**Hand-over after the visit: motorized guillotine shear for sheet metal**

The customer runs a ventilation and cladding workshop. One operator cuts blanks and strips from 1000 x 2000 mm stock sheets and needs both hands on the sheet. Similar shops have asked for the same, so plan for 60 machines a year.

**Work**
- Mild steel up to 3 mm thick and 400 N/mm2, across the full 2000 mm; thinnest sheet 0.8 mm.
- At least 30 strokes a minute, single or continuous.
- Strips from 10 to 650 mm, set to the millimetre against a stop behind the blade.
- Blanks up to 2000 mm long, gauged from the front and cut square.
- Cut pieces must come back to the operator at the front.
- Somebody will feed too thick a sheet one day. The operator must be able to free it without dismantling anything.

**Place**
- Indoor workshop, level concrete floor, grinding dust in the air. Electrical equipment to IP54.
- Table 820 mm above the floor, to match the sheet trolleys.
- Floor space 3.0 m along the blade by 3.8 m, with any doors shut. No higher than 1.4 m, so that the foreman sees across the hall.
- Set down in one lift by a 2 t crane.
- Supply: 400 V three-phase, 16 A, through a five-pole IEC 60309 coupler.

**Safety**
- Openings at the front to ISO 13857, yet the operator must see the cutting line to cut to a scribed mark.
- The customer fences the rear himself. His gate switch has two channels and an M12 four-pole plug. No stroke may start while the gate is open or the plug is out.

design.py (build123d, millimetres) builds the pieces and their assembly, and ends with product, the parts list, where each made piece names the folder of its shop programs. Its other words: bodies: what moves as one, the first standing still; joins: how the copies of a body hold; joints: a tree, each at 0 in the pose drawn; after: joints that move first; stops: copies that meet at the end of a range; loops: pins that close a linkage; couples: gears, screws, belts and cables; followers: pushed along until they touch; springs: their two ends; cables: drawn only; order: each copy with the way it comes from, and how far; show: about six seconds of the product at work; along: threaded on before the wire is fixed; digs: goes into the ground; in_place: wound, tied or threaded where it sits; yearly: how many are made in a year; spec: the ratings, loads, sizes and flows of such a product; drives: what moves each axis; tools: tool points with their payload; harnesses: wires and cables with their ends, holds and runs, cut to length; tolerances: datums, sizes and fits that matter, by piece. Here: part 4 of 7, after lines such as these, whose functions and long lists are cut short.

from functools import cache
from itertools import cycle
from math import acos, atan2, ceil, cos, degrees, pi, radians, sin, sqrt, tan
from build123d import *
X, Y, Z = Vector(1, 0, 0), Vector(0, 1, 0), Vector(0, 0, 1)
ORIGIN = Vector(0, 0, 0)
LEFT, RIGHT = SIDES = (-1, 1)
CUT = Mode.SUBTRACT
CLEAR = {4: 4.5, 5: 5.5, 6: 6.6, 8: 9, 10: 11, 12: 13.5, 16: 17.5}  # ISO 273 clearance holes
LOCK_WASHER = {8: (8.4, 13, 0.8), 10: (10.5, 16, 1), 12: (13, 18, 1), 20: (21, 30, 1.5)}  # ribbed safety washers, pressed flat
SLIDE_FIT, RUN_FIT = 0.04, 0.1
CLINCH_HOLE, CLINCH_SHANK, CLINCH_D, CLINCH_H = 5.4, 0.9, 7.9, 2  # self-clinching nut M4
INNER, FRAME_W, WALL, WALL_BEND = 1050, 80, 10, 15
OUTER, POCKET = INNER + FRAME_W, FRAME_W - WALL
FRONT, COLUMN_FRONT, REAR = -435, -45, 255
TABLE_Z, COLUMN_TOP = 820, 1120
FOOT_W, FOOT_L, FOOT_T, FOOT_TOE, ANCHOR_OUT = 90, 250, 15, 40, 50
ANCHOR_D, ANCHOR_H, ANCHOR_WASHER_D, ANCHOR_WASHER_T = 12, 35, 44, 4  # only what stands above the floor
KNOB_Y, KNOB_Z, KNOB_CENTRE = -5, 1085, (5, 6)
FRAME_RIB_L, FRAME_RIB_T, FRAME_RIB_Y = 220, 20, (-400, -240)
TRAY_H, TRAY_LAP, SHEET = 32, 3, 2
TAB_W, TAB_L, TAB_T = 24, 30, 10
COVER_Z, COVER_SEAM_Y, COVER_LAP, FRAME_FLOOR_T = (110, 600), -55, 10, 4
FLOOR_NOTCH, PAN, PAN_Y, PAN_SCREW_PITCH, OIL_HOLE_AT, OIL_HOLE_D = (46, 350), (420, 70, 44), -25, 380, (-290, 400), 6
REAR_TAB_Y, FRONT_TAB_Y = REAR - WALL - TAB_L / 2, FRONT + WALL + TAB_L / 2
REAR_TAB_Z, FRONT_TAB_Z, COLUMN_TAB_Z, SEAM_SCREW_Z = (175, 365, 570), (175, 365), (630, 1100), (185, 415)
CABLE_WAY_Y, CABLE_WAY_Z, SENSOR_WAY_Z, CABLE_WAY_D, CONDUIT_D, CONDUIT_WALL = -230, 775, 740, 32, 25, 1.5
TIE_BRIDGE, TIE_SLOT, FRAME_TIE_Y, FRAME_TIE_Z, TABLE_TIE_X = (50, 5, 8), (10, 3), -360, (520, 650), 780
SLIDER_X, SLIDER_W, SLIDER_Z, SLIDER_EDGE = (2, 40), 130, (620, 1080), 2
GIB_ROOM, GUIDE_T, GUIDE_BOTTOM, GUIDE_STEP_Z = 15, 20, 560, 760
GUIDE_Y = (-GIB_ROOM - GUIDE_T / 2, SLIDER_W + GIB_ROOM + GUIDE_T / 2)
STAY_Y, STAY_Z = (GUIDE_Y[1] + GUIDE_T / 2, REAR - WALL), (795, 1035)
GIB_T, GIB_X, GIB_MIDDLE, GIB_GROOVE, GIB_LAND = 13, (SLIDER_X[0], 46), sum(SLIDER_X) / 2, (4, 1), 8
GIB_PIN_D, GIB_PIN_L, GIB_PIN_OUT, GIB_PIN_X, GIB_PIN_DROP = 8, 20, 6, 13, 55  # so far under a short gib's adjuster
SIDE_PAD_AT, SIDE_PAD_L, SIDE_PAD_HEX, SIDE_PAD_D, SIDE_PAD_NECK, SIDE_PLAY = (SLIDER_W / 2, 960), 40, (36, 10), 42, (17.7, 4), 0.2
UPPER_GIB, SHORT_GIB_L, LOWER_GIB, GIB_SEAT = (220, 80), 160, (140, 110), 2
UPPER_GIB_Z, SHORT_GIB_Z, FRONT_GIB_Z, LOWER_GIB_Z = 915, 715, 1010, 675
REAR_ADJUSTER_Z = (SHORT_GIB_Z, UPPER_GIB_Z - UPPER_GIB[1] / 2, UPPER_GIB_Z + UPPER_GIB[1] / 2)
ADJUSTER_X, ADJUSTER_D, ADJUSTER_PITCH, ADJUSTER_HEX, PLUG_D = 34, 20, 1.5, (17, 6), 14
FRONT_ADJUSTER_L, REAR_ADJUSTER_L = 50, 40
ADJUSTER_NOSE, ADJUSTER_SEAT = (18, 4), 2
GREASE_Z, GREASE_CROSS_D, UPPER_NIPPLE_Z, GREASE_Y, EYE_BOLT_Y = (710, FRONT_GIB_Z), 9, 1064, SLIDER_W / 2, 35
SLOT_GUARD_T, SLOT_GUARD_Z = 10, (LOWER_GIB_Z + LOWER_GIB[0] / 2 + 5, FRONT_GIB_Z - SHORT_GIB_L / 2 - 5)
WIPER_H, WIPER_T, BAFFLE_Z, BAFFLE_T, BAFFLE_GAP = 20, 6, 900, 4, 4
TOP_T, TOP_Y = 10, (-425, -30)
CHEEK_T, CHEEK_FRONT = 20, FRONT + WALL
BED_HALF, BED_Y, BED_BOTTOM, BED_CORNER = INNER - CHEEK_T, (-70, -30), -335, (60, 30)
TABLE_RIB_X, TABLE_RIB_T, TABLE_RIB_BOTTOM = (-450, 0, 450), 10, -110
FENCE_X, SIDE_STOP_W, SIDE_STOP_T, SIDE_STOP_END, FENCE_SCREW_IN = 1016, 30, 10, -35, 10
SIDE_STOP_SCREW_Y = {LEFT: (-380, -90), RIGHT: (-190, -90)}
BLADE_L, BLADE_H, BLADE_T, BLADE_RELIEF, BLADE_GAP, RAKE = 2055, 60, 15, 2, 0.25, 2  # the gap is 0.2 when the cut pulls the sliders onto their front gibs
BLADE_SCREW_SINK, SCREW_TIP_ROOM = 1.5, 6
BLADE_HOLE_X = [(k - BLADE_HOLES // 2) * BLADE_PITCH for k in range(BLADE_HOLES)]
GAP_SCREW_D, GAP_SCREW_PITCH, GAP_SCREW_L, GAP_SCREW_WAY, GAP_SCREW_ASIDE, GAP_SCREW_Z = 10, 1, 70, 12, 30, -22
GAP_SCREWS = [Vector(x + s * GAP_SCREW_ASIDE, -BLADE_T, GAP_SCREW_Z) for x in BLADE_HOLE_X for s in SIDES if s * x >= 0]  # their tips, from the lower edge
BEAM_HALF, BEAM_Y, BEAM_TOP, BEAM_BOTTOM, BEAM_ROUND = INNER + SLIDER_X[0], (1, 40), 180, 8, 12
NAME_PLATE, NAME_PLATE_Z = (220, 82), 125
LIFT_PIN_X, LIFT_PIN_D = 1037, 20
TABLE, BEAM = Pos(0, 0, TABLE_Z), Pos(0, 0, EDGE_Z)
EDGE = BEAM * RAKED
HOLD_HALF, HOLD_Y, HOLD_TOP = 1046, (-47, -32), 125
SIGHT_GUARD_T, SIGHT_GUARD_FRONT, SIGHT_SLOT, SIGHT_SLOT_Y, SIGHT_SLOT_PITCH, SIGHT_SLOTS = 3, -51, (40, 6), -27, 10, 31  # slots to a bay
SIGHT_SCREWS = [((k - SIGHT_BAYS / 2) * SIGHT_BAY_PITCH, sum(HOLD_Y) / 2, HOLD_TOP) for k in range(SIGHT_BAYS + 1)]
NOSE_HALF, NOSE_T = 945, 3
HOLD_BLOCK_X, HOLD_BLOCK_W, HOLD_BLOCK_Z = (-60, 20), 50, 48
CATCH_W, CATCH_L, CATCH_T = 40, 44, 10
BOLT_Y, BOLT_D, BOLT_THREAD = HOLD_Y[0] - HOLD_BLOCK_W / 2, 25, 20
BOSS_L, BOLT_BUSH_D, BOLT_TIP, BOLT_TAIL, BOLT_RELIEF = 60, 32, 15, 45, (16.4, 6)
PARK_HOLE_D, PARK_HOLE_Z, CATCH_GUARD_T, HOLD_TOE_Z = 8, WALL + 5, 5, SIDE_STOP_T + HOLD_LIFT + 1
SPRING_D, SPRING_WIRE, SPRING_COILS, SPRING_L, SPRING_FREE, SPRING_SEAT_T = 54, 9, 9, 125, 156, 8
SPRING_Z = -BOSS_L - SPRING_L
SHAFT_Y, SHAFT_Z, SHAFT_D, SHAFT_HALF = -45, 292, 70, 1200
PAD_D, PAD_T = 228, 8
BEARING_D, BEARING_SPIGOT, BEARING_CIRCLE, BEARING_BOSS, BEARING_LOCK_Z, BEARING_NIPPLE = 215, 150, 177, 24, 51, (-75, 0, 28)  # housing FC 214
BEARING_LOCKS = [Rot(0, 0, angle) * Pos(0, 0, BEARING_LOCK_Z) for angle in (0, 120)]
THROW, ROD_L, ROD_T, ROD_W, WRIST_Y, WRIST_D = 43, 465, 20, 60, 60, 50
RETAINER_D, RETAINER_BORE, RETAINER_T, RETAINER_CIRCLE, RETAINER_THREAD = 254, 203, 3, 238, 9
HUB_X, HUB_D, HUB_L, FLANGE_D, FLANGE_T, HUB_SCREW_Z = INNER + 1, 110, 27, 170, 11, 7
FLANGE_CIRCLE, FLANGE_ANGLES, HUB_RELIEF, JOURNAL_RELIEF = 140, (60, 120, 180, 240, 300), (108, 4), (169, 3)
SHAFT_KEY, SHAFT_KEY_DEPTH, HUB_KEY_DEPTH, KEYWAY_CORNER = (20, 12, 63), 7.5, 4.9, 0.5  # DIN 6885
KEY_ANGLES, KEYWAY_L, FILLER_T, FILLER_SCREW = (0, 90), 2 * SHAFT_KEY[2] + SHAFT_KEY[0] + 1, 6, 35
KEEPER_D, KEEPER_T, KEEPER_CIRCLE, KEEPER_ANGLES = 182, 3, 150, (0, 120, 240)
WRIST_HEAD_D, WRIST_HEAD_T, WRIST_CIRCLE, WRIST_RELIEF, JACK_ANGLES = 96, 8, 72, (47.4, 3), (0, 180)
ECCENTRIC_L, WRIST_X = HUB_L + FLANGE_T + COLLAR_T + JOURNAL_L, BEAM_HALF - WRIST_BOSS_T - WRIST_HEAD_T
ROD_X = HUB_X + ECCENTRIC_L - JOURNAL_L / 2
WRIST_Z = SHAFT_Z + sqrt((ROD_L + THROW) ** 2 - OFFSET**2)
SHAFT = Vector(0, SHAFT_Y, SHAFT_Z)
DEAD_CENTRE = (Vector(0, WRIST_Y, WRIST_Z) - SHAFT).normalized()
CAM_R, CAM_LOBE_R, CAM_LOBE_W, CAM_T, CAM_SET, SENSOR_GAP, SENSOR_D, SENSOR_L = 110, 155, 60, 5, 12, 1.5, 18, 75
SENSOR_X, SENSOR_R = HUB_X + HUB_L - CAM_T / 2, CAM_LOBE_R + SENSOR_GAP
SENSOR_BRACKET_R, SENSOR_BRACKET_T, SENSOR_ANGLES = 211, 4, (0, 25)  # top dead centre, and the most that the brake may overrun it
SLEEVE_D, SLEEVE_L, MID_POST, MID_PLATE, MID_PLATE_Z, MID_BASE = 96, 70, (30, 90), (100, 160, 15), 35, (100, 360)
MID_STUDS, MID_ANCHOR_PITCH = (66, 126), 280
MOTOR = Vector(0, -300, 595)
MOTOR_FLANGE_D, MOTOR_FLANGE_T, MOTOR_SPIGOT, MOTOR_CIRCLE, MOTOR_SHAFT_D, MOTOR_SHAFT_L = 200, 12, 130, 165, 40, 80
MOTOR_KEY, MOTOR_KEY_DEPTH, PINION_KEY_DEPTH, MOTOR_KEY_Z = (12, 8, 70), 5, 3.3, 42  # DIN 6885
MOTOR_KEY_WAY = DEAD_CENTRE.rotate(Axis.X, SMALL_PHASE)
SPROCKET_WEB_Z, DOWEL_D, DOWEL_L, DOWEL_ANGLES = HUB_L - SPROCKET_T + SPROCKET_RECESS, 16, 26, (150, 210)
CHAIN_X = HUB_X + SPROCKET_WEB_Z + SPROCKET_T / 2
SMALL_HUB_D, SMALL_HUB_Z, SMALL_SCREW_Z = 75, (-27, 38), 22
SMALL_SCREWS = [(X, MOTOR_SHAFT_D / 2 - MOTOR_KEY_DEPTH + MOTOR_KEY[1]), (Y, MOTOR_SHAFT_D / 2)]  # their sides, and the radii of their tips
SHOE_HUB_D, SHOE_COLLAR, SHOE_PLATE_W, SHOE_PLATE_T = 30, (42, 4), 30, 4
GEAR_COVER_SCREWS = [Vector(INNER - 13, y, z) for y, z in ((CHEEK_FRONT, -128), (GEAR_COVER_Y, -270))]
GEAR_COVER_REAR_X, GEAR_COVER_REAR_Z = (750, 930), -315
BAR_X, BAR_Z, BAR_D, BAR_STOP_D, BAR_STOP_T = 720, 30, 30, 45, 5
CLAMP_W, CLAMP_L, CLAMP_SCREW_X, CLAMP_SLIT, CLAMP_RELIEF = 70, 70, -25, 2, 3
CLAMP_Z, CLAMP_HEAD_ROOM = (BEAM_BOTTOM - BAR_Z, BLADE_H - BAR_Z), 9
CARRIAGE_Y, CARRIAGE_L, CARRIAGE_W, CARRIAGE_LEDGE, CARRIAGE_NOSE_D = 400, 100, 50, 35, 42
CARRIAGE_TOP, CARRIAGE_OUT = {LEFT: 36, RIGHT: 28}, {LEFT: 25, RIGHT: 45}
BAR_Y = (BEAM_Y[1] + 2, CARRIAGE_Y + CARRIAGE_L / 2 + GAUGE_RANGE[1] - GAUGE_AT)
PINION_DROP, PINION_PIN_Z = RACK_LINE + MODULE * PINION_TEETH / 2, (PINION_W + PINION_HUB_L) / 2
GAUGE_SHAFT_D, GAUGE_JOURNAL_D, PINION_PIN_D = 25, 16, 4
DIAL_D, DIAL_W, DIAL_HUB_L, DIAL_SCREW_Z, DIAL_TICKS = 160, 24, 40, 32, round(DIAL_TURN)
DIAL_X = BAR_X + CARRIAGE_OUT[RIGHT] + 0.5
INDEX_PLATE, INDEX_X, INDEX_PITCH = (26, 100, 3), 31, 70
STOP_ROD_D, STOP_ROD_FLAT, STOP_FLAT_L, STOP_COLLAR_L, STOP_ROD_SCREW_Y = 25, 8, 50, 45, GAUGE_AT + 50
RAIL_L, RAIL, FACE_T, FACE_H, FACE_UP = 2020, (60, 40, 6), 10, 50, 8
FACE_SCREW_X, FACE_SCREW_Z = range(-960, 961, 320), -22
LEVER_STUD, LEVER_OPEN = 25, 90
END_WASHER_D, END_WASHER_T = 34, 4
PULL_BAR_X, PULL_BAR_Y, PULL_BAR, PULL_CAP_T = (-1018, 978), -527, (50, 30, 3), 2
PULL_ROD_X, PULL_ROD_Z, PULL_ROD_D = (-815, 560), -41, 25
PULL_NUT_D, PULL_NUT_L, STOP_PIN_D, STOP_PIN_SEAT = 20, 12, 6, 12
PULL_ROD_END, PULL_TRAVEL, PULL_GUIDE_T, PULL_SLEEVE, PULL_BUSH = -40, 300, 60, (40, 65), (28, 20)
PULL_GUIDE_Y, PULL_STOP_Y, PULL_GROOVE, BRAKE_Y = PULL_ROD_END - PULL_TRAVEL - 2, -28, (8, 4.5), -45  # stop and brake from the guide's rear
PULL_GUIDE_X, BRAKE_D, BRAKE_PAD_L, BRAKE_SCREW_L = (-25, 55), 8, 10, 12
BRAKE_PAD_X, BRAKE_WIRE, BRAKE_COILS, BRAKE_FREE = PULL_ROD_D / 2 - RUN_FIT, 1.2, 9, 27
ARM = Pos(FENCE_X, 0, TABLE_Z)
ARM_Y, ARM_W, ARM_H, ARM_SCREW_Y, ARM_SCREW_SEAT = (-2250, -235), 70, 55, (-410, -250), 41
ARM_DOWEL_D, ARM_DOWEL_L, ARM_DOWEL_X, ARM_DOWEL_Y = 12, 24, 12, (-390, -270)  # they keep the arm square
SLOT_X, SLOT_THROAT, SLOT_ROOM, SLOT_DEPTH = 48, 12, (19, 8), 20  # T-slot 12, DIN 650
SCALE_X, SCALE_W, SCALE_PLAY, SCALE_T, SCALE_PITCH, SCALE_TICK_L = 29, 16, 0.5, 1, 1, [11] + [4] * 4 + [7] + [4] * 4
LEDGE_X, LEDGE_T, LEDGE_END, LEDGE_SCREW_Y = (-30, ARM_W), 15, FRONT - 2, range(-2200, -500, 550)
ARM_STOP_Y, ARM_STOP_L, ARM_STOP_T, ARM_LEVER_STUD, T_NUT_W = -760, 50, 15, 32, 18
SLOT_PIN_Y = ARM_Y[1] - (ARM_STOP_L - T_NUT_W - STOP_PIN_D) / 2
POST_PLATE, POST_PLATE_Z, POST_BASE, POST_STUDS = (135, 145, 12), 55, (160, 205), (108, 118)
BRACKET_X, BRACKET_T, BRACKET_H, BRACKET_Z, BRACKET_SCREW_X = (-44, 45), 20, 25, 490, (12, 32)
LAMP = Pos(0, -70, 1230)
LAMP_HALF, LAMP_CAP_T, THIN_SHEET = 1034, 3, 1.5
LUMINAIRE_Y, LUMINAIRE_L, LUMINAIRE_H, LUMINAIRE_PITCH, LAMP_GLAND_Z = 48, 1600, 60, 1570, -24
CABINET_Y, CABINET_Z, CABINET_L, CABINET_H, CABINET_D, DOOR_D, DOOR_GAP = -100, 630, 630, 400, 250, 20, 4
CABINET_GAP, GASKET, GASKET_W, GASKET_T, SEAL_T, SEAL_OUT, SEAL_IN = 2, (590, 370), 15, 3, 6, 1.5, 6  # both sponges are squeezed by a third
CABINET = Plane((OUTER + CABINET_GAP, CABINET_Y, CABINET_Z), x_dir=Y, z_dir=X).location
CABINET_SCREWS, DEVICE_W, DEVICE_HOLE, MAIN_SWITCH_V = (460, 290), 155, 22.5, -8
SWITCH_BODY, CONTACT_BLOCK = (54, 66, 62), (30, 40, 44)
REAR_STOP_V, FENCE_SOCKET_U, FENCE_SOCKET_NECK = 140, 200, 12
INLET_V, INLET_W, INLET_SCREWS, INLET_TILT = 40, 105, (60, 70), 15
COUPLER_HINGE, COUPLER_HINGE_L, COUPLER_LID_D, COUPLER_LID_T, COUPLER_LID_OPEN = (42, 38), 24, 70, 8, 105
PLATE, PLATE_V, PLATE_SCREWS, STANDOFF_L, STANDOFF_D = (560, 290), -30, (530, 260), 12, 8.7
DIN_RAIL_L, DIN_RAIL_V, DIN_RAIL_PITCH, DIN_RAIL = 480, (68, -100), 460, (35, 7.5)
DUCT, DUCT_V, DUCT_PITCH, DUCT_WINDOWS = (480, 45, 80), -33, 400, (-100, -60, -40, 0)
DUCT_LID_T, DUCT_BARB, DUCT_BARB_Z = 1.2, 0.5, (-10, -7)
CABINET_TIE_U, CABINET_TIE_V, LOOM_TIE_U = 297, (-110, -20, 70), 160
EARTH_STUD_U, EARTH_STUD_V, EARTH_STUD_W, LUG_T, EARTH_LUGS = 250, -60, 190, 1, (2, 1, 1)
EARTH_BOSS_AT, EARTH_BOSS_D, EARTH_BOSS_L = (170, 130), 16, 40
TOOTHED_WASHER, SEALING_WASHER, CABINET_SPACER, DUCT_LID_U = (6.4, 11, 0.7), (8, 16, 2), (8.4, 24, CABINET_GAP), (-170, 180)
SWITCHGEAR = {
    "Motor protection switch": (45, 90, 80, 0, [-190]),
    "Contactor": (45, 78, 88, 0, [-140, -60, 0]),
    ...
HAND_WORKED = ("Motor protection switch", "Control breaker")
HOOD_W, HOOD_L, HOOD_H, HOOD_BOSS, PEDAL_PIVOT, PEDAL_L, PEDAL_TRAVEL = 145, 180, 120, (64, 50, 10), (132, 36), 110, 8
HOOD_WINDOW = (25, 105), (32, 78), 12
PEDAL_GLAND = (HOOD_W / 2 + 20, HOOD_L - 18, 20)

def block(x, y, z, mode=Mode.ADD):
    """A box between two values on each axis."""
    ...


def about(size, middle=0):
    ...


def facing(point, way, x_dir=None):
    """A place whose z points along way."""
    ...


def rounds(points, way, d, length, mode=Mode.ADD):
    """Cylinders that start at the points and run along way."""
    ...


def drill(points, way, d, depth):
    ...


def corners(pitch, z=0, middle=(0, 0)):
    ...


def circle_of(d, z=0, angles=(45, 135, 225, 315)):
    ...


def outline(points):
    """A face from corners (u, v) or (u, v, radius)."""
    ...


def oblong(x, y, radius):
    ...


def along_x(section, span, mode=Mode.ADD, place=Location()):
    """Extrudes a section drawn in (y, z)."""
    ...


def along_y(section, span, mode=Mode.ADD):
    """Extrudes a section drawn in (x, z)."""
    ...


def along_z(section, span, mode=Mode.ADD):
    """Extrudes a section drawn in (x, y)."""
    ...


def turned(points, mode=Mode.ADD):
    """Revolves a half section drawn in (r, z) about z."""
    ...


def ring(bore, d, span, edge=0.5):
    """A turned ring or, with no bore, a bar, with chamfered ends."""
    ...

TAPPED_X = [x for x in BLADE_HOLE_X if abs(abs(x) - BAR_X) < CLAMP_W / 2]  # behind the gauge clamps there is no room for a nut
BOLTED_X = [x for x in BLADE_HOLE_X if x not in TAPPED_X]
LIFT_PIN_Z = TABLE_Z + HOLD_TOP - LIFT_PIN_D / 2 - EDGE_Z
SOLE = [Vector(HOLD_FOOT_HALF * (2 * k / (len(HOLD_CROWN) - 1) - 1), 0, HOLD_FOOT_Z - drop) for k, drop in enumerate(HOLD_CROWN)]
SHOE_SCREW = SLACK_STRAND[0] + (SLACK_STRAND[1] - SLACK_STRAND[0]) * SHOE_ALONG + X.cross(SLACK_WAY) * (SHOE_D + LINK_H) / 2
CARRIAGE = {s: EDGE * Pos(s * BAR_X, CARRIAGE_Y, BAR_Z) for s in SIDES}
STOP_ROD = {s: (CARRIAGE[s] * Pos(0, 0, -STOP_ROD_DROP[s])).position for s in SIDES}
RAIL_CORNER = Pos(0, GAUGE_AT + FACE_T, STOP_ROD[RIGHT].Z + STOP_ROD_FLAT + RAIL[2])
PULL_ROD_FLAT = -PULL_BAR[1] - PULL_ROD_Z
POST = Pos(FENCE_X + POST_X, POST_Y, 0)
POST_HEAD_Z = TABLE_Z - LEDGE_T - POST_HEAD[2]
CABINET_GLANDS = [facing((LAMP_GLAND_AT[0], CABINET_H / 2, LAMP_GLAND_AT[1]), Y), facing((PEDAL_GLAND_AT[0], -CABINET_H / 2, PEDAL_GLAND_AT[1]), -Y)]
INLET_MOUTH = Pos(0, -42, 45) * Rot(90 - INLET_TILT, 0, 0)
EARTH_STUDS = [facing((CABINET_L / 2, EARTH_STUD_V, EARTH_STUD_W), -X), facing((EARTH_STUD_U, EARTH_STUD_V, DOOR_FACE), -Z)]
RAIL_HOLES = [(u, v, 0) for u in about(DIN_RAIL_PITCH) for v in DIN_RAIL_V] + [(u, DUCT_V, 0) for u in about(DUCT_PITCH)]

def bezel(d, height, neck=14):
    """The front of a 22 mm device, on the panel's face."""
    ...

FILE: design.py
def make_main_switch_knob():
    with BuildPart() as knob:
        turned([(0, -10), (5.95, -10), (5.95, 8), (31, 8), (29, 26, 4), (0, 26)])
        along_z(oblong(about(60), about(14), 5), (20, 44))
    return knob.part


def contact_block(width, height, depth):
    """It screws onto the neck of its device from behind the panel."""
    with BuildPart() as body:
        block(about(width), about(height), (0, depth))
        drill([ORIGIN], Z, 22, 14)
    return body.part


def make_main_switch_body():
    return contact_block(*SWITCH_BODY)


def make_contact_block():
    return contact_block(*CONTACT_BLOCK)


def make_button_collar():
    with BuildPart() as collar:
        bezel(30, 10)
        drill([(0, 0, 10)], -Z, 16, 20)
    return collar.part


def make_stop_button():
    with BuildPart() as button:
        turned([(0, -6), (7.95, -6), (7.95, 14), (19, 14), (20, 36, 5), (0, 38)])
    return button.part


def make_selector_knob():
    with BuildPart() as knob:
        turned([(0, -10), (7.95, -10), (7.95, 10), (12, 10), (12, 14), (0, 14)])
        along_z(oblong(about(28), about(8), 3), (12, 28))
    return knob.part


def make_reset_button():
    with BuildPart() as button:
        bezel(30, 8)
        drill([(0, 0, 8)], -Z, 23, 1)
    return button.part


def make_fence_socket():
    """IEC 61076-2-101, M12. It takes the lead of the light barrier or gate switch that guards the rear"""
    with BuildPart() as socket:
        hexagon(19, (0, 4))
        ring(0, 16, (-FENCE_SOCKET_NECK, 13))
        turned([(4.1, 5), (6, 5), (6, 13), (4.1, 13)], CUT)
        drill(circle_of(5, 13), -Z, 1.2, 7)
    return socket.part


def make_supply_inlet():
    """IEC 60309, 16 A, five poles, IP67, angled downward."""
    with BuildPart() as inlet:
        along_x(outline([(-45, 0), (45, 0), (45, 50, 10), (-20, 88, 10), (-45, 80)]), about(76))
        with Locations(INLET_MOUTH):
            rounds([(0, 0, -15)], Z, 66, 45)
            rounds([(0, 0, 12)], Z, 78, 18)  # the ring that locks the coupler
            drill([(0, 0, 30)], -Z, 57, 36)
        drill(corners(INLET_SCREWS), Z, 4, 12)
    return inlet.part


def make_supply_coupler():
    """IEC 60309, IP67, with its lid open. It comes with the machine and ends the hall's own cable, which does not."""
    with BuildPart() as coupler:
        turned([(0, -6), (28.4, -6), (28.4, 30), (35, 30, 2), (35, 55, 3), (29, 60), (26, 125, 8), (17, 135), (16, 155, 2), (0, 155)])
        (y, z), r = COUPLER_HINGE, COUPLER_LID_D / 2
        along_x(oblong((30, y + COUPLER_LID_T), about(14, z), 5), about(COUPLER_HINGE_L))
        with Locations(Pos(0, y, z) * Rot(COUPLER_LID_OPEN - 180, 0, 0) * Pos(0, r, 0)):
            rounds([ORIGIN], Z, COUPLER_LID_D, COUPLER_LID_T)
            drill([Z * COUPLER_LID_T], -Z, r, 1)
    return coupler.part


def make_mounting_plate():
    with BuildPart() as plate:
        along_z(oblong(about(PLATE[0]), about(PLATE[1], PLATE_V), 4), (0, SHEET))
        drill(corners(PLATE_SCREWS, middle=(0, PLATE_V)), Z, CLEAR[6], SHEET)
        drill(RAIL_HOLES, Z, CLINCH_HOLE, SHEET)
    return plate.part


def make_din_rail():
    """EN 60715, 35 x 7.5."""
    with BuildPart() as rail:
        width, height = DIN_RAIL
        block(about(DIN_RAIL_L), about(27), (0, height))
        block(about(DIN_RAIL_L), about(width), (height - 1, height))
        block(about(DIN_RAIL_L), about(25), (1, height), CUT)
        drill([(u, 0, 0) for u in about(DIN_RAIL_PITCH)], Z, CLEAR[4], 1)
    return rail.part


def make_wiring_duct():
    """A finger is broken out where wires leave"""
    with BuildPart() as duct:
        length, width, height = DUCT
        block(about(length), about(width), (0, height))
        block(about(length), about(width - 3), (1, height), CUT)
        with Locations(*[(0, v, height) for v in about(width)]):
            block(about(length), about(2 * DUCT_BARB), DUCT_BARB_Z, CUT)
        with GridLocations(20, 0, length // 20, 1):
            block(about(8), about(width), (12, height), CUT)
        above = [u for *_, rail, spots in SWITCHGEAR.values() if rail == 0 for u in spots]
        with Locations(*[(u, width / 2) for u in above], *[(u, -width / 2) for u in DUCT_WINDOWS]):
            block(about(20), about(10), (12, height), CUT)
        drill([(u, 0, 0) for u in about(DUCT_PITCH)], Z, CLEAR[4], 1)
    return duct.part


def make_duct_lid():
    """From the duct's rim; its barbs clip into the fingers' groove, and it ends where the looms rise out of the duct"""
    with BuildPart() as lid:
        half, (tip, catch) = DUCT[1] / 2, DUCT_BARB_Z
        lip = [(half + DUCT_LID_T, DUCT_LID_T), (half + DUCT_LID_T, tip), (half + DUCT_BARB, tip), (half - DUCT_BARB, catch), (half, catch), (half, 0)]
        along_x(outline(lip + [(-v, w) for v, w in lip[::-1]]), DUCT_LID_U)
    return lid.part


def make_switchgear(name):
    """A unit that clips on the rail, from the rail's top."""
    width, height, depth = SWITCHGEAR[name][:3]
    with BuildPart() as unit:
        block(about(width), about(height), (-4, 0.7 * depth))
        block(about(width), about(height / 2), (0, depth))
        lip = [(DIN_RAIL[0] / 2, 0), (DIN_RAIL[0] / 2, -1), (DIN_RAIL[0] / 2 - 0.5, -1), (DIN_RAIL[0] / 2 + 0.5, -4)]
        along_x(outline(lip + [(-v, w) for v, w in lip[::-1]]), about(width), CUT)
        poles = ceil(width / 12)
        with GridLocations(width / poles, 0.75 * height, poles, 2):
            drill([Z * 0.7 * depth], -Z, 0.6 * width / poles, 5)
        if name in HAND_WORKED:
            along_x(oblong((0, 7), (depth - 3, depth + 10), 2), about(12))
    return unit.part


# Foot switch


def hood_section(inset):
    half, top = HOOD_W / 2 - inset, HOOD_H - inset
    return outline([(-half + 6, 2 * inset, 4), (half - 6, 2 * inset, 4), (half, 25, 20), (half - 16, top, 36 - inset),
                    (16 - half, top, 36 - inset), (-half, 25, 20)])


def make_foot_switch_hood():
    with BuildPart() as hood:
        along_y(hood_section(0), (0, HOOD_L))
        along_x(outline([(0, 0), (HOOD_L, 0), (HOOD_L, HOOD_H + 1, 60), (18, HOOD_H + 1)]), about(HOOD_W), Mode.INTERSECT)
        width, length, rise = HOOD_BOSS
        along_z(oblong(about(width), (HOOD_L - length - 5, HOOD_L - 5), 8), (HOOD_H / 2, HOOD_H + rise))
        along_y(hood_section(4), (0, PEDAL_PIVOT[0] + 12), CUT)
        along_x(oblong(*HOOD_WINDOW), about(HOOD_W), CUT)
        for s in SIDES:
            block((s * 40.5, s * 52), (PEDAL_PIVOT[0] - 12, PEDAL_PIVOT[0] + 12), (4, PEDAL_PIVOT[1] + 12))
        drill([(-48, *PEDAL_PIVOT)], X, 8, 96)
        rounds([PEDAL_GLAND], -X, 20, 30)
    return hood.part


def make_foot_switch_pedal():
    """From its pivot."""
    with BuildPart() as pedal:
        along_x(outline([(8, 8, 4), (8, -8, 4), (-PEDAL_L, -14, 2), (-PEDAL_L, -4, 4)]), about(80))
        rounds([(-47.9, 0, 0)], X, 8 - RUN_FIT, 95.8)
    return pedal.part


# Standard parts

ACROSS_FLATS = {4: 7, 6: 10, 8: 13, 10: 16, 12: 18, 16: 24, 20: 30}
HEX_HEAD_H = {8: 5.3, 10: 6.4, 12: 7.5, 16: 10}
NUT_H = {"ISO4032": {6: 5.2, 12: 10.8}, "ISO4035": {10: 5, 16: 8, 20: 10}, "ISO7040": {20: 18}}
BUTTON_HEAD_D = {4: 7.6, 6: 10.5, 8: 14}
WASHERS = {6: (6.4, 12, 1.6), 12: (13, 24, 2.5), 16: (17, 30, 3)}


def hexagon(flats, span, mode=Mode.ADD):
    along_z(outline([p[:2] for p in circle_of(flats / cos(pi / 6), angles=range(0, 360, 60))]), span, mode)


def make_screw(standard, d, length):
    with BuildPart() as screw:
        shank = [(0, -length), (d / 2 - 0.6, -length), (d / 2, 0.6 - length)]
        if standard == "ISO10642":
            turned([*shank, (d / 2, -0.62 * d), (1.12 * d, 0), (0, 0)])
            hexagon(0.65 * d, (-0.44 * d, 0), CUT)
        elif standard == "ISO7380":
            r, height = BUTTON_HEAD_D[d] / 2, 0.55 * d
            turned([*shank, (d / 2, 0), (r, 0), (r, 0.3 * height), (0.45 * r, height), (0, height)])
            hexagon(0.55 * d, (0.3 * height, height), CUT)
        else:
            turned([*shank, (d / 2, 0), (0, 0)])
        if standard == "ISO4762":
            rounds([ORIGIN], Z, ACROSS_FLATS[d], d)
            hexagon(0.8 * d, (0.45 * d, d), CUT)
        if standard == "ISO4017":
            hexagon(ACROSS_FLATS[d], (0, HEX_HEAD_H[d]))
        if standard == "ISO4026":
            hexagon(d / 2, (-d / 2, 0), CUT)
    return screw.part


@cache
def make_standard(name):
    """A screw, nut, washer, pin, standoff or gland by its name."""
    standard, size = name.split()
    d, length = (*map(float, size.lstrip("M").split("x")), 0)[:2]
    if standard in ("ISO4762", "ISO4017", "ISO4026", "ISO7380", "ISO10642", "ROD"):
        return make_screw(standard, d, length)
    if standard == "ISO7089":
        return make_washer(*WASHERS[d])
    with BuildPart() as part:
        if standard in NUT_H:
            hexagon(ACROSS_FLATS[d], (0, NUT_H[standard][d]))
            if standard == "ISO7040":
                turned([(0, 0.9 * d), (0.7 * d, 0.9 * d), (0.6 * d, 1.2 * d), (0, 1.2 * d)])
            drill([ORIGIN], Z, d, 2 * d)
        elif standard in ("ISO2338", "STUD"):
            ring(0, d, (0, length), d / 10)
        elif standard == "STANDOFF":
            rounds([ORIGIN], Z, STANDOFF_D, length)
            drill([ORIGIN], Z, d, length)
        elif standard == "CLINCH":
            rounds([ORIGIN], Z, CLINCH_D, CLINCH_H)
            rounds([ORIGIN], -Z, CLINCH_HOLE, CLINCH_SHANK)
            drill([-Z * CLINCH_SHANK], Z, d, CLINCH_H + CLINCH_SHANK)
        elif standard == "GLAND":
            turned([(0, -8), (d / 2, -8), (d / 2, 0), (7.6, 0), (7.6, 5.5), (10.6, 5.5), (10.6, 19), (7.6, 25), (0, 25)])
            hexagon(19, (0, 3.5))
            drill([(0, 0, -8)], Z, 7, 33)
    return part.part


def make_washer(bore, outside, thick):
    with BuildPart() as washer:
        rounds([ORIGIN], Z, outside, thick)
        drill([ORIGIN], Z, bore, thick)
    return washer.part


def make_anchor_washer():
    with BuildPart() as washer:
        ring(CLEAR[ANCHOR_D], ANCHOR_WASHER_D, (0, ANCHOR_WASHER_T))
    return washer.part


def make_hole_plug():
    """Its barb catches behind the wall."""
    with BuildPart() as plug:
        r, tip = PLUG_D / 2, -WALL - 3
        turned([(0, 0), (r - 1.2, 0), (r - 1.2, tip), (r - 0.6, tip), (r + 0.35, -WALL), (r, -WALL), (r, 0), (r + 1.5, 0), (r + 0.5, 1.5), (0, 1.5)])
    return plug.part


# Where the copies stand


def in_frames(x=0, y=0, z=0):
    """A place in each side frame, x outward from its inner face."""
    return [Pos(s * (INNER + x), y, z) * Rot(0, 0, 90 - 90 * s) for s in SIDES]


def inward(x, spots):
    """Places at (y, z) on both sides that look toward the machine's middle."""
    return [facing((s * x, y, z), -X * s, Y) for s in SIDES for y, z in spots]


def on(places, points, way=Z):
    """The same points on each of the places."""
    return [place * facing(point, way) for place in places for point in points]


def gib_places(*spots):
    """Places on both sliders' faces at (y, z), with x outward and y toward the slider."""
    return [facing((s * INNER, y, z), Z * s * (-1 if y else 1), X * s) for s in SIDES for y, z in spots]


GIBS = {"Upper gib": gib_places((SLIDER_W, UPPER_GIB_Z)), "Short gib": gib_places((0, FRONT_GIB_Z), (SLIDER_W, SHORT_GIB_Z)),
        "Lower gib": gib_places((0, LOWER_GIB_Z))}
FRONT_ADJUSTERS, REAR_ADJUSTERS = (on(gib_places(*spots), [(ADJUSTER_X, ADJUSTER_SEAT - GIB_T, 0)], -Y)
                                   for spots in ([(0, FRONT_GIB_Z)], [(SLIDER_W, z) for z in REAR_ADJUSTER_Z]))
ADJUSTER_ENDS = on(FRONT_ADJUSTERS, [Z * FRONT_ADJUSTER_L]) + on(REAR_ADJUSTERS, [Z * REAR_ADJUSTER_L])
SIDE_PADS = on(in_frames(SLIDER_X[1] + SIDE_PLAY, *SIDE_PAD_AT), [ORIGIN], X)
FEET = [Pos(s * (INNER + FRAME_W / 2), y, 0) * Rot(0, 0, turn) for s in SIDES for y, turn in ((FRONT - ANCHOR_OUT, 180), (REAR + ANCHOR_OUT, 0))]
REAR_TABS, FRONT_TABS, COLUMN_TABS = ([(y, z) for z in heights] for y, heights in ((REAR_TAB_Y, REAR_TAB_Z), (FRONT_TAB_Y, FRONT_TAB_Z), (REAR_TAB_Y, COLUMN_TAB_Z)))
PAN_TABS = [facing((INNER, y, COVER_Z[0] - TAB_W / 2), -X, Y) for y in about(PAN_SCREW_PITCH, PAN_Y)]
COLUMN_X = INNER + POCKET / 2
BOLTS = in_frames(POCKET / 2, BOLT_Y, TABLE_Z)
ECCENTRICS = [facing(SHAFT + X * s * HUB_X, X * s, DEAD_CENTRE) for s in SIDES]
KEYWAYS = [place * Rot(0, 0, angle) * Pos(SHAFT_D / 2 - SHAFT_KEY_DEPTH, 0, 0) for place in ECCENTRICS for angle in KEY_ANGLES]
FILLERS = [place * facing(ORIGIN, X, -Z) for place in KEYWAYS]
KEEPERS = on(ECCENTRICS, [(THROW, 0, ECCENTRIC_L)])
RODS = [facing(SHAFT + X * s * ROD_X + DEAD_CENTRE * THROW, X, DEAD_CENTRE) for s in SIDES]
RETAINERS = [rod * facing(Z * s * ROD_T / 2, Z * s, X) for rod in RODS for s in SIDES]
WRISTS = [facing((s * WRIST_X, WRIST_Y, WRIST_Z), X * s, Z) for s in SIDES]
BEARINGS = [facing(SHAFT + X * s * (OUTER + PAD_T), X * s, Z) for s in SIDES]
CRANK = facing(SHAFT, X, DEAD_CENTRE)
MOTOR_CASE, MOTOR_SHAFT = facing(MOTOR + X * BED_HALF, X, -Y), facing(MOTOR + X * BED_HALF, X, MOTOR_KEY_WAY)
SMALL_SPROCKET = facing(MOTOR + X * CHAIN_X, X, MOTOR_KEY_WAY)
SHOE_PLATE = facing(SHOE_SCREW + X * BED_HALF, -X, Z)
SENSORS = [facing(SHAFT - X * SENSOR_X, Y.rotate(Axis.X, -angle), -X) * Pos(0, 0, -SENSOR_R) for angle in SENSOR_ANGLES]
SENSOR_BRACKETS = [place * Pos(0, 0, SENSOR_R - SENSOR_BRACKET_R) for place in SENSORS]
MIDDLE = Pos(0, SHAFT_Y, 0)
ANCHORS = FEET + [MIDDLE * Pos(0, y, 0) for y in about(MID_ANCHOR_PITCH)]
CLAMPS = [EDGE * Pos(s * BAR_X, BEAM_Y[1], BAR_Z) for s in SIDES]
GAUGE_SHAFT = EDGE * facing((0, CARRIAGE_Y, BAR_Z - PINION_DROP), X, Z)
PINIONS = [CARRIAGE[s] * facing((0, 0, -PINION_DROP), -X * s, Z) for s in SIDES]
INDEX = CARRIAGE[RIGHT] * Pos(INDEX_X, 0, CARRIAGE_TOP[RIGHT])
BAR_END = CARRIAGE[RIGHT] * facing((0, BAR_Y[1] - CARRIAGE_Y, 0), Y)
STOP_RODS = [Pos(STOP_ROD[s]) for s in SIDES]
PULL_OUT = TABLE * Pos(0, PULL_BAR_Y, 0)
PULL_RODS = [PULL_OUT * Pos(x, 0, PULL_ROD_Z) for x in PULL_ROD_X]
ROD_GUIDES = [TABLE * Pos(x, PULL_GUIDE_Y, PULL_ROD_Z) for x in PULL_ROD_X]
ROD_SLEEVES = on([TABLE], [(x, FRONT, PULL_ROD_Z) for x in PULL_ROD_X], -Y)
BRAKES = on(ROD_GUIDES, [(0, BRAKE_Y, 0)], X)
END_WASHERS = on(STOP_RODS, [(0, CARRIAGE_L / 2, 0)], Y)
GAUGE_WASHERS = on(END_WASHERS, [(0, 0, END_WASHER_T)]) + on(STOP_RODS, [(0, STOP_ROD_SCREW_Y - CARRIAGE_Y, STOP_ROD_FLAT + RAIL[2])])
ARM_STOP = ARM * Pos(SLOT_X, ARM_STOP_Y, ARM_H)
BRACKETS = [facing((s * INNER, REAR, BRACKET_Z), Z * s, X * s) for s in SIDES]
LUMINAIRE = LAMP * Pos(0, LUMINAIRE_Y, -SHEET - TAB_T)
EARTH_BOSS = CABINET * Pos(*EARTH_BOSS_AT, -CABINET_GAP)
EARTH_FACES = [*[CABINET * place * Pos(0, 0, THIN_SHEET) for place in EARTH_STUDS], EARTH_BOSS * Pos(0, 0, EARTH_BOSS_L)]
EARTH_WASHERS = [place * Pos(0, 0, TOOTHED_WASHER[2] + lugs * LUG_T) for place, lugs in zip(EARTH_FACES, EARTH_LUGS)]
GLANDS = [LAMP * facing((LAMP_HALF + LAMP_CAP_T, LUMINAIRE_Y, LAMP_GLAND_Z), X), *[CABINET * gland for gland in CABINET_GLANDS]]

PLACES = {
    # Side frames
    "Left side wall": [Pos(-INNER, 0, 0)],
    "Right side wall": [Pos(INNER, 0, 0)],
    "Left shoulder": [Pos(-INNER, 0, 0)],
    "Right shoulder": [Pos(INNER, 0, 0)],
    "Column front": in_frames(y=COLUMN_FRONT + WALL / 2),
    "Left front guide": in_frames(y=GUIDE_Y[0])[:1],
    "Right front guide": in_frames(y=GUIDE_Y[0])[1:],
    "Rear guide": in_frames(y=GUIDE_Y[1]),
    "Guide stay": [facing((s * INNER, 0, z), Z * s, X * s) for s in SIDES for z in STAY_Z],
    "Slot guard": in_frames(y=SLOT_GUARD_T / 2 - GIB_ROOM),
    "Slider wiper": in_frames(y=SLOT_GUARD_T + WIPER_T / 2 - GIB_ROOM, z=SLOT_GUARD_Z[0]),
    "Column baffle": [facing((s * INNER, 0, BAFFLE_Z), Z * s, X * s) for s in SIDES],
    "Frame rib": [rib for place in in_frames(POCKET / 2) for rib in (
        Pos(0, FRAME_RIB_Y[0], TABLE_Z - FRAME_RIB_L / 2) * place, Pos(0, FRAME_RIB_Y[1], TABLE_Z - FRAME_RIB_T / 2) * place * Rot(90, 0, 0))],
    "Left frame floor": [Pos(-INNER, 0, COVER_Z[0])],
    "Right frame floor": [Pos(INNER, 0, COVER_Z[0])],
    "Foot": FEET,
    "Bearing pad": [place * Pos(0, 0, -PAD_T) for place in BEARINGS],
    "Lifting knob": on(in_frames(FRAME_W, KNOB_Y, KNOB_Z), [ORIGIN], X),
    "Spring boss": on(BOLTS, [(0, 0, -BOSS_L)]),
    "Cover tab": sorted(inward(INNER, REAR_TABS + COLUMN_TABS) + inward(INNER - SHEET, FRONT_TABS), key=lambda place: place.position.X > 0)
    + PAN_TABS + [LUMINAIRE * facing((x, 0, 0), -Z, X) for x in about(LUMINAIRE_PITCH)],
    **GIBS,
    "Gib screw": on(GIBS["Lower gib"], [(GIB_MIDDLE, -1, z) for z in about(LOWER_GIB[1])], Y),
    "Gib pin": on(gib_places((0, FRONT_GIB_Z - GIB_PIN_DROP), (SLIDER_W, SHORT_GIB_Z - GIB_PIN_DROP)), [(GIB_PIN_X, GIB_PIN_OUT - GIB_ROOM - GIB_PIN_L, 0)], Y),
    "Side pad": SIDE_PADS,
    "Side pad nut": inward(INNER + POCKET, [SIDE_PAD_AT]),
    "Side pad nipple": on(SIDE_PADS, [Z * SIDE_PAD_L]),
    "Front adjuster": FRONT_ADJUSTERS,
    "Rear adjuster": REAR_ADJUSTERS,
    "Adjuster nut": on(ADJUSTER_ENDS, [Z * -(ADJUSTER_HEX[1] + NUT_H["ISO4035"][ADJUSTER_D])]),
    "Front adjuster screw": ADJUSTER_ENDS[:2],
    "Rear adjuster screw": ADJUSTER_ENDS[2:],
    "Hole plug": [facing((s * (INNER + ADJUSTER_X), REAR, z), Y) for s in SIDES for z in REAR_ADJUSTER_Z],
    "Left tray": [Pos(-INNER - FRAME_W / 2, (REAR + COLUMN_FRONT) / 2, COLUMN_TOP)],
    "Right tray": [Pos(INNER + FRAME_W / 2, (REAR + COLUMN_FRONT) / 2, COLUMN_TOP)],
    "Tray screw": [Pos(s * COLUMN_X, y, COLUMN_TOP + SHEET) for s in SIDES for y in GUIDE_Y],
    "Column cover": [Pos(s * (INNER - SHEET / 2), 0, 0) for s in SIDES],
    "Rear inner cover": [Pos(s * (INNER - SHEET / 2), 0, 0) for s in SIDES],
    "Left inner cover": [Pos(1.5 * SHEET - INNER, 0, 0)],
    "Right inner cover": [Pos(INNER - 1.5 * SHEET, 0, 0)],
    "Chain pan": [Pos(INNER - SHEET + PAN[1] / 2, PAN_Y, COVER_Z[0] - PAN[2])],
    "Cover screw": inward(INNER - SHEET, REAR_TABS + COLUMN_TABS) + inward(INNER - 2 * SHEET, FRONT_TABS) + on(PAN_TABS, [Z * SHEET]),
    "Seam nut": on(inward(INNER, [(COVER_SEAM_Y, z) for z in SEAM_SCREW_Z]), [ORIGIN], -Z),
    "Seam screw": inward(INNER - 2 * SHEET, [(COVER_SEAM_Y, z) for z in SEAM_SCREW_Z]),
    "Anchor stud": on(ANCHORS, [(0, 0, ANCHOR_H)]),
    "Anchor washer": on(ANCHORS, [(0, 0, FOOT_T)]),
    "Anchor nut": on(ANCHORS, [(0, 0, FOOT_T + ANCHOR_WASHER_T)]),
    # Table
    "Bed": [TABLE],
    "Blade seat": [TABLE],
    "Left cheek": [TABLE * Pos(CHEEK_T / 2 - INNER, 0, 0)],
    "Right cheek": [TABLE * Pos(INNER - CHEEK_T / 2, 0, 0)],
    "Table rib": [TABLE * Pos(x, 0, 0) for x in TABLE_RIB_X],
    "Apron": [TABLE],
    "Table top": [TABLE],
    "Rod guide": ROD_GUIDES,
    "Rod sleeve": ROD_SLEEVES,
    "Rod bush": on(ROD_GUIDES, [ORIGIN], Y) + on(ROD_SLEEVES, [Z * PULL_SLEEVE[1]]),
    "Sensor conduit": [facing((0, CABLE_WAY_Y, SENSOR_WAY_Z), X)],
    "Cabinet conduit": [facing((0, CABLE_WAY_Y, CABLE_WAY_Z), X)],
    "Tie bridge": [facing((-INNER - POCKET, FRAME_TIE_Y, z), X, Z) for z in FRAME_TIE_Z] + [facing((TABLE_TIE_X, CABLE_WAY_Y, TABLE_Z - TOP_T), -Z, X)]
    + [CABINET * facing((s * CABINET_TIE_U, v, THIN_SHEET), Z, -Y) for s in SIDES for v in CABINET_TIE_V]
    + [CABINET * facing((LOOM_TIE_U, CABINET_H / 2 - THIN_SHEET, DEVICE_W), -Y, X)],
    "Left side stop": [TABLE * Pos(-FENCE_X, 0, 0)],
    "Right side stop": [ARM],
    "Side stop screw": on([TABLE], [(s * (FENCE_X + FENCE_SCREW_IN), y, SIDE_STOP_T) for s in SIDES for y in SIDE_STOP_SCREW_Y[s]]),
    "Blade": [TABLE * Rot(180, 0, 0), EDGE * Pos(0, BLADE_GAP, 0)],

    "Gap screw": on([TABLE], [tip - Y * GAP_SCREW_L for tip in GAP_SCREWS], -Y),
    "Gap screw nut": on([TABLE], [(tip.X, BED_Y[0], tip.Z) for tip in GAP_SCREWS], -Y),
    "Lower blade screw": on([TABLE], [(x, -BLADE_SCREW_SINK, -BLADE_H / 2) for x in BLADE_HOLE_X], Y),
    # Blade beam
    "Beam plate": [BEAM],
    "Beam back": [BEAM],
    "Beam chord": [EDGE * Pos(0, 0, BLADE_H)],
    "Beam top chord": [BEAM],
    "Beam shelf": [BEAM],
    "Left slider": [Pos(-BEAM_HALF, WRIST_Y, WRIST_Z)],
    "Right slider": [Pos(BEAM_HALF, WRIST_Y, WRIST_Z)],
    "Wrist boss": inward(BEAM_HALF, [(WRIST_Y, WRIST_Z)]),
    "Slider nipple": inward(BEAM_HALF, [(GREASE_Y, z) for z in (GREASE_Z[0], UPPER_NIPPLE_Z)]),
    "Grease plug": [Pos(s * (INNER + GIB_MIDDLE), GREASE_Y, SLIDER_Z[1]) for s in SIDES],
    "Gauge clamp": CLAMPS,
    "Name plate": [BEAM * facing((0, BEAM_Y[0], NAME_PLATE_Z), -Y, X)],
    "Lift pin": on([BEAM], [(s * LIFT_PIN_X, BEAM_Y[1], LIFT_PIN_Z) for s in SIDES], -Y),
    "Upper blade screw": on([EDGE], [(x, BLADE_GAP + BLADE_SCREW_SINK, BLADE_H / 2) for x in BOLTED_X], -Y),
    "Short blade screw": on([EDGE], [(x, BLADE_GAP + BLADE_SCREW_SINK, BLADE_H / 2) for x in TAPPED_X], -Y),
    "Blade lock washer": on([EDGE], [(x, BEAM_Y[1], BLADE_H / 2) for x in BOLTED_X], Y),
    "Blade nut": on([EDGE], [(x, BEAM_Y[1] + LOCK_WASHER[12][2], BLADE_H / 2) for x in BOLTED_X], Y),
    # Hold-down
    "Hold-down plate": [TABLE],
    "Hold-down foot": [TABLE],
    "Hold-down strip": [TABLE * facing((a + b) / 2, (b - a).cross(Y), b - a) for a, b in zip(SOLE, SOLE[1:])],
    "Sight guard": [TABLE],
    "Sight guard screw": on([TABLE * Pos(0, 0, SIGHT_GUARD_T)], SIGHT_SCREWS),
    "Hold-down nose": [TABLE],
    "Nose cap": [TABLE * Pos(s * (NOSE_HALF + NOSE_T / 2), 0, 0) for s in SIDES],
    "Hold-down block": [place * Pos(0, 0, HOLD_BLOCK_Z) for place in BOLTS],
    "Hold-down catch": [TABLE * Pos(s * (HOLD_HALF - CATCH_W / 2), HOLD_Y[0], HOLD_TOP) for s in SIDES],
    "Catch guard": [TABLE * Pos(s * (HOLD_HALF - CATCH_W + CATCH_GUARD_T / 2), 0, 0) for s in SIDES],
    "Guide bolt": on(BOLTS, [(0, 0, HOLD_BLOCK_Z)]),
    "Guide bolt washer": on(BOLTS, [(0, 0, HOLD_BLOCK_Z + HOLD_BLOCK_W)]),
    "Guide bolt nut": on(BOLTS, [(0, 0, HOLD_BLOCK_Z + HOLD_BLOCK_W + LOCK_WASHER[BOLT_THREAD][2])]),
    "Guide bush": on(BOLTS, [(0, 0, -BOSS_L)]),
    "Hold-down spring": on(BOLTS, [(0, 0, SPRING_Z)]),
    "Spring seat": on(BOLTS, [(0, 0, SPRING_Z)]),
    "Spring nut": on(BOLTS, [(0, 0, SPRING_Z - SPRING_SEAT_T)], -Z),
    # Eccentric shaft
    "Eccentric shaft": [CRANK],
    "Eccentric": ECCENTRICS,
    "Shaft key": [place * Pos(0, 0, ECCENTRIC_L / 2) for place in KEYWAYS],
    "Keyway filler": FILLERS,
    "Filler screw": on(FILLERS, [(FILLER_SCREW, 0, FILLER_T)]),
    "Eccentric set screw": on(KEYWAYS, [(SHAFT_KEY[1] + 12, 0, HUB_SCREW_Z)], X),
    "Connecting rod": RODS,
    "Big end inner ring": RODS,
    "Big end outer ring": RODS,
    "Big end retainer": RETAINERS,
    "Big end screw": on(RETAINERS, circle_of(RETAINER_CIRCLE, RETAINER_T)),
    "Small end bush": on(RODS, [(ROD_L, 0, 0)]),
    "Rod keeper": KEEPERS,
    "Keeper screw": on(KEEPERS, circle_of(KEEPER_CIRCLE, KEEPER_T, KEEPER_ANGLES)),
    "Wrist pin": WRISTS,
    "Wrist pin screw": on(WRISTS, circle_of(WRIST_CIRCLE), -Z),
    "Wrist pin nipple": on(WRISTS, [ORIGIN], -Z),
    "Bearing housing": BEARINGS,
    "Bearing insert": BEARINGS,
    "Bearing washer": on(BEARINGS, circle_of(BEARING_CIRCLE, BEARING_BOSS)),
    "Bearing bolt": on(BEARINGS, circle_of(BEARING_CIRCLE, BEARING_BOSS + WASHERS[16][2])),
    "Bearing set screw": on([place * lock for place in BEARINGS for lock in BEARING_LOCKS], [X * ((SHAFT_D - SLIDE_FIT) / 2 + 10)], X),
    "Stop cam": [ECCENTRICS[0] * Pos(0, 0, HUB_L - CAM_T)],
    "Cam lock washer": on(ECCENTRICS[:1], circle_of(FLANGE_CIRCLE, HUB_L - CAM_T, FLANGE_ANGLES[::2]), -Z),
    "Cam screw": on(ECCENTRICS[:1], circle_of(FLANGE_CIRCLE, HUB_L - CAM_T - LOCK_WASHER[10][2], FLANGE_ANGLES[::2]), -Z),
    "Sensor bracket": SENSOR_BRACKETS,
    "Top sensor": SENSORS[:1],
    "Overrun sensor": SENSORS[1:],
    "Sensor nut": SENSOR_BRACKETS + on(SENSOR_BRACKETS, [(0, 0, -SENSOR_BRACKET_T)], -Z),
    "Middle base": [MIDDLE],
    "Middle plate": [MIDDLE * Pos(0, 0, MID_PLATE_Z)],
    "Middle post": [Pos(SHAFT)],
    "Middle sleeve": [CRANK],
    "Middle bush": [CRANK],
    "Grease nipple": on([CRANK], [(0, -SLEEVE_D / 2, 0)], -Y) + on(BEARINGS, [BEARING_NIPPLE], -X),
    "Middle stud": on([MIDDLE], corners(MID_STUDS, 65)),
    "Lower levelling nut": on([MIDDLE], corners(MID_STUDS, MID_PLATE_Z), -Z) + on([POST], corners(POST_STUDS, POST_PLATE_Z), -Z),
    "Upper levelling nut": on([MIDDLE], corners(MID_STUDS, MID_PLATE_Z + MID_PLATE[2])) + on([POST], corners(POST_STUDS, POST_PLATE_Z + POST_PLATE[2])),
    # Gearmotor and chain
    "Gearmotor case": [MOTOR_CASE],
    "Gearmotor shaft": [MOTOR_SHAFT],
    "Gearmotor lock washer": on([MOTOR_CASE], circle_of(MOTOR_CIRCLE, -MOTOR_FLANGE_T), -Z),
    "Gearmotor bolt": on([MOTOR_CASE], circle_of(MOTOR_CIRCLE, -MOTOR_FLANGE_T - LOCK_WASHER[10][2]), -Z),
    "Motor key": [MOTOR_SHAFT * Pos(MOTOR_SHAFT_D / 2 - MOTOR_KEY_DEPTH, 0, MOTOR_KEY_Z)],
    "Small sprocket": [SMALL_SPROCKET],
    "Sprocket set screw": [SMALL_SPROCKET * facing(way * (tip + 12) + Z * SMALL_SCREW_Z, way) for way, tip in SMALL_SCREWS],
    "Large sprocket": [CRANK * Pos(0, 0, CHAIN_X)],
    "Sprocket lock washer": on(ECCENTRICS[1:], circle_of(FLANGE_CIRCLE, SPROCKET_WEB_Z, FLANGE_ANGLES), -Z),
    "Sprocket bolt": on(ECCENTRICS[1:], circle_of(FLANGE_CIRCLE, SPROCKET_WEB_Z - LOCK_WASHER[10][2], FLANGE_ANGLES), -Z),
    "Sprocket dowel": on(ECCENTRICS[1:], circle_of(FLANGE_CIRCLE, HUB_L + FLANGE_T, DOWEL_ANGLES), -Z),
    "Chain": [facing(X * CHAIN_X, X, Y)],
    "Chain shoe": [facing(SHOE_SCREW + X * INNER, X)],
    "Shoe hub": [facing(SHOE_SCREW + X * INNER, X)],
    "Shoe plate": [SHOE_PLATE],
    "Shoe lock washer": [SHOE_PLATE * Pos(0, 0, SHOE_PLATE_T)],
    "Shoe bolt": [SHOE_PLATE * Pos(0, 0, SHOE_PLATE_T + LOCK_WASHER[12][2])],
    "Gear cover": [TABLE],
    "Gear cover screw": on([TABLE], [spot - Y * SHEET for spot in GEAR_COVER_SCREWS], -Y)
    + on([TABLE], [(x, BED_Y[1] + SHEET, GEAR_COVER_REAR_Z) for x in GEAR_COVER_REAR_X], Y),
    # Back gauge
    "Gauge bar": list(CARRIAGE.values()),
    "Bar end stop": [BAR_END],
    "Bar end screw": [BAR_END * Pos(0, 0, BAR_STOP_T)],
    "Bar clamp screw": on(CLAMPS, [(CLAMP_SCREW_X, CLAMP_L / 2, CLAMP_Z[0] + CLAMP_HEAD_ROOM)], -Z),
    "Left carriage": [CARRIAGE[LEFT]],
    "Right carriage": [CARRIAGE[RIGHT]],
    "Gauge shaft": [GAUGE_SHAFT],
    "Gauge pinion": PINIONS,
    "Pinion pin": on(PINIONS, [(0, -12, PINION_PIN_Z)], Y),
    "Dial wheel": [GAUGE_SHAFT * Pos(0, 0, DIAL_X)],
    "Dial set screw": on([GAUGE_SHAFT], [((GAUGE_JOURNAL_D - SLIDE_FIT) / 2 + 12, 0, DIAL_X + DIAL_SCREW_Z)], X),
    "Index plate": [INDEX],
    "Index screw": on([INDEX], [(0, y, INDEX_PLATE[2]) for y in about(INDEX_PITCH)]),
    "Gauge lever": [place * Pos(0, 0, (BAR_D - SLIDE_FIT) / 2 + LEVER_STUD) * Rot(0, 0, 30) for place in CARRIAGE.values()],
    "Stop rod": STOP_RODS,
    "End washer": END_WASHERS,
    "Gauge lock washer": GAUGE_WASHERS,
    "End screw": on(GAUGE_WASHERS[:2], [(0, 0, LOCK_WASHER[8][2])]),
    "Stop rail": [RAIL_CORNER],
    "Rail bolt": on(GAUGE_WASHERS[2:], [(0, 0, LOCK_WASHER[8][2])]),
    "Stop face": [RAIL_CORNER],
    "Stop face screw": on([RAIL_CORNER], [(x, -FACE_T, FACE_SCREW_Z) for x in FACE_SCREW_X], -Y),
    # Pull-out support
    "Pull-out bar": [PULL_OUT],
    "Pull-out cap": [PULL_OUT * Pos(x + s * PULL_CAP_T / 2, 0, 0) for s, x in zip(SIDES, PULL_BAR_X)],
    "Pull-out nut": on(PULL_RODS, [(0, 0, PULL_ROD_FLAT)]),
    "Pull-out rod": PULL_RODS,
    "Pull-out screw": on(PULL_RODS, [(0, 0, -PULL_ROD_FLAT)], -Z),
    "Rod stop screw": on(ROD_GUIDES, [(PULL_GUIDE_X[0], PULL_STOP_Y, 0)], -X),
    "Brake pad": on(BRAKES, [Z * BRAKE_PAD_X]),
    "Brake spring": on(BRAKES, [Z * (BRAKE_PAD_X + BRAKE_PAD_L)]),
    "Brake screw": on(BRAKES, [Z * PULL_GUIDE_X[1]]),
    # Squaring arm
    "Arm guide": [ARM],
    "Slot stop pin": [ARM * Pos(SLOT_X, SLOT_PIN_Y, ARM_H - SLOT_DEPTH - STOP_PIN_SEAT)],
    "Arm ledge": [ARM],
    "Arm scale": [ARM * Pos(SCALE_X, 0, ARM_H)],
    "Arm screw": on([ARM], [(FENCE_SCREW_IN, y, ARM_SCREW_SEAT) for y in ARM_SCREW_Y]),
    "Arm dowel": on([ARM], [(ARM_DOWEL_X, y, -TOP_T) for y in ARM_DOWEL_Y]),
    "Ledge screw": on([ARM], [(ARM_W / 2, y, -LEDGE_T) for y in LEDGE_SCREW_Y], -Z),
    "Arm stop": [ARM_STOP],
    "T-nut": [ARM_STOP * Pos(0, 0, SLOT_ROOM[1] - SLOT_DEPTH)],
    "Arm stop lever": [ARM_STOP * Pos(0, 0, ARM_STOP_T) * Rot(0, 0, 25)],
    "Post": [POST * Pos(0, 0, POST_PLATE_Z + POST_PLATE[2])],
    "Post head": [POST * Pos(0, 0, POST_HEAD_Z)],
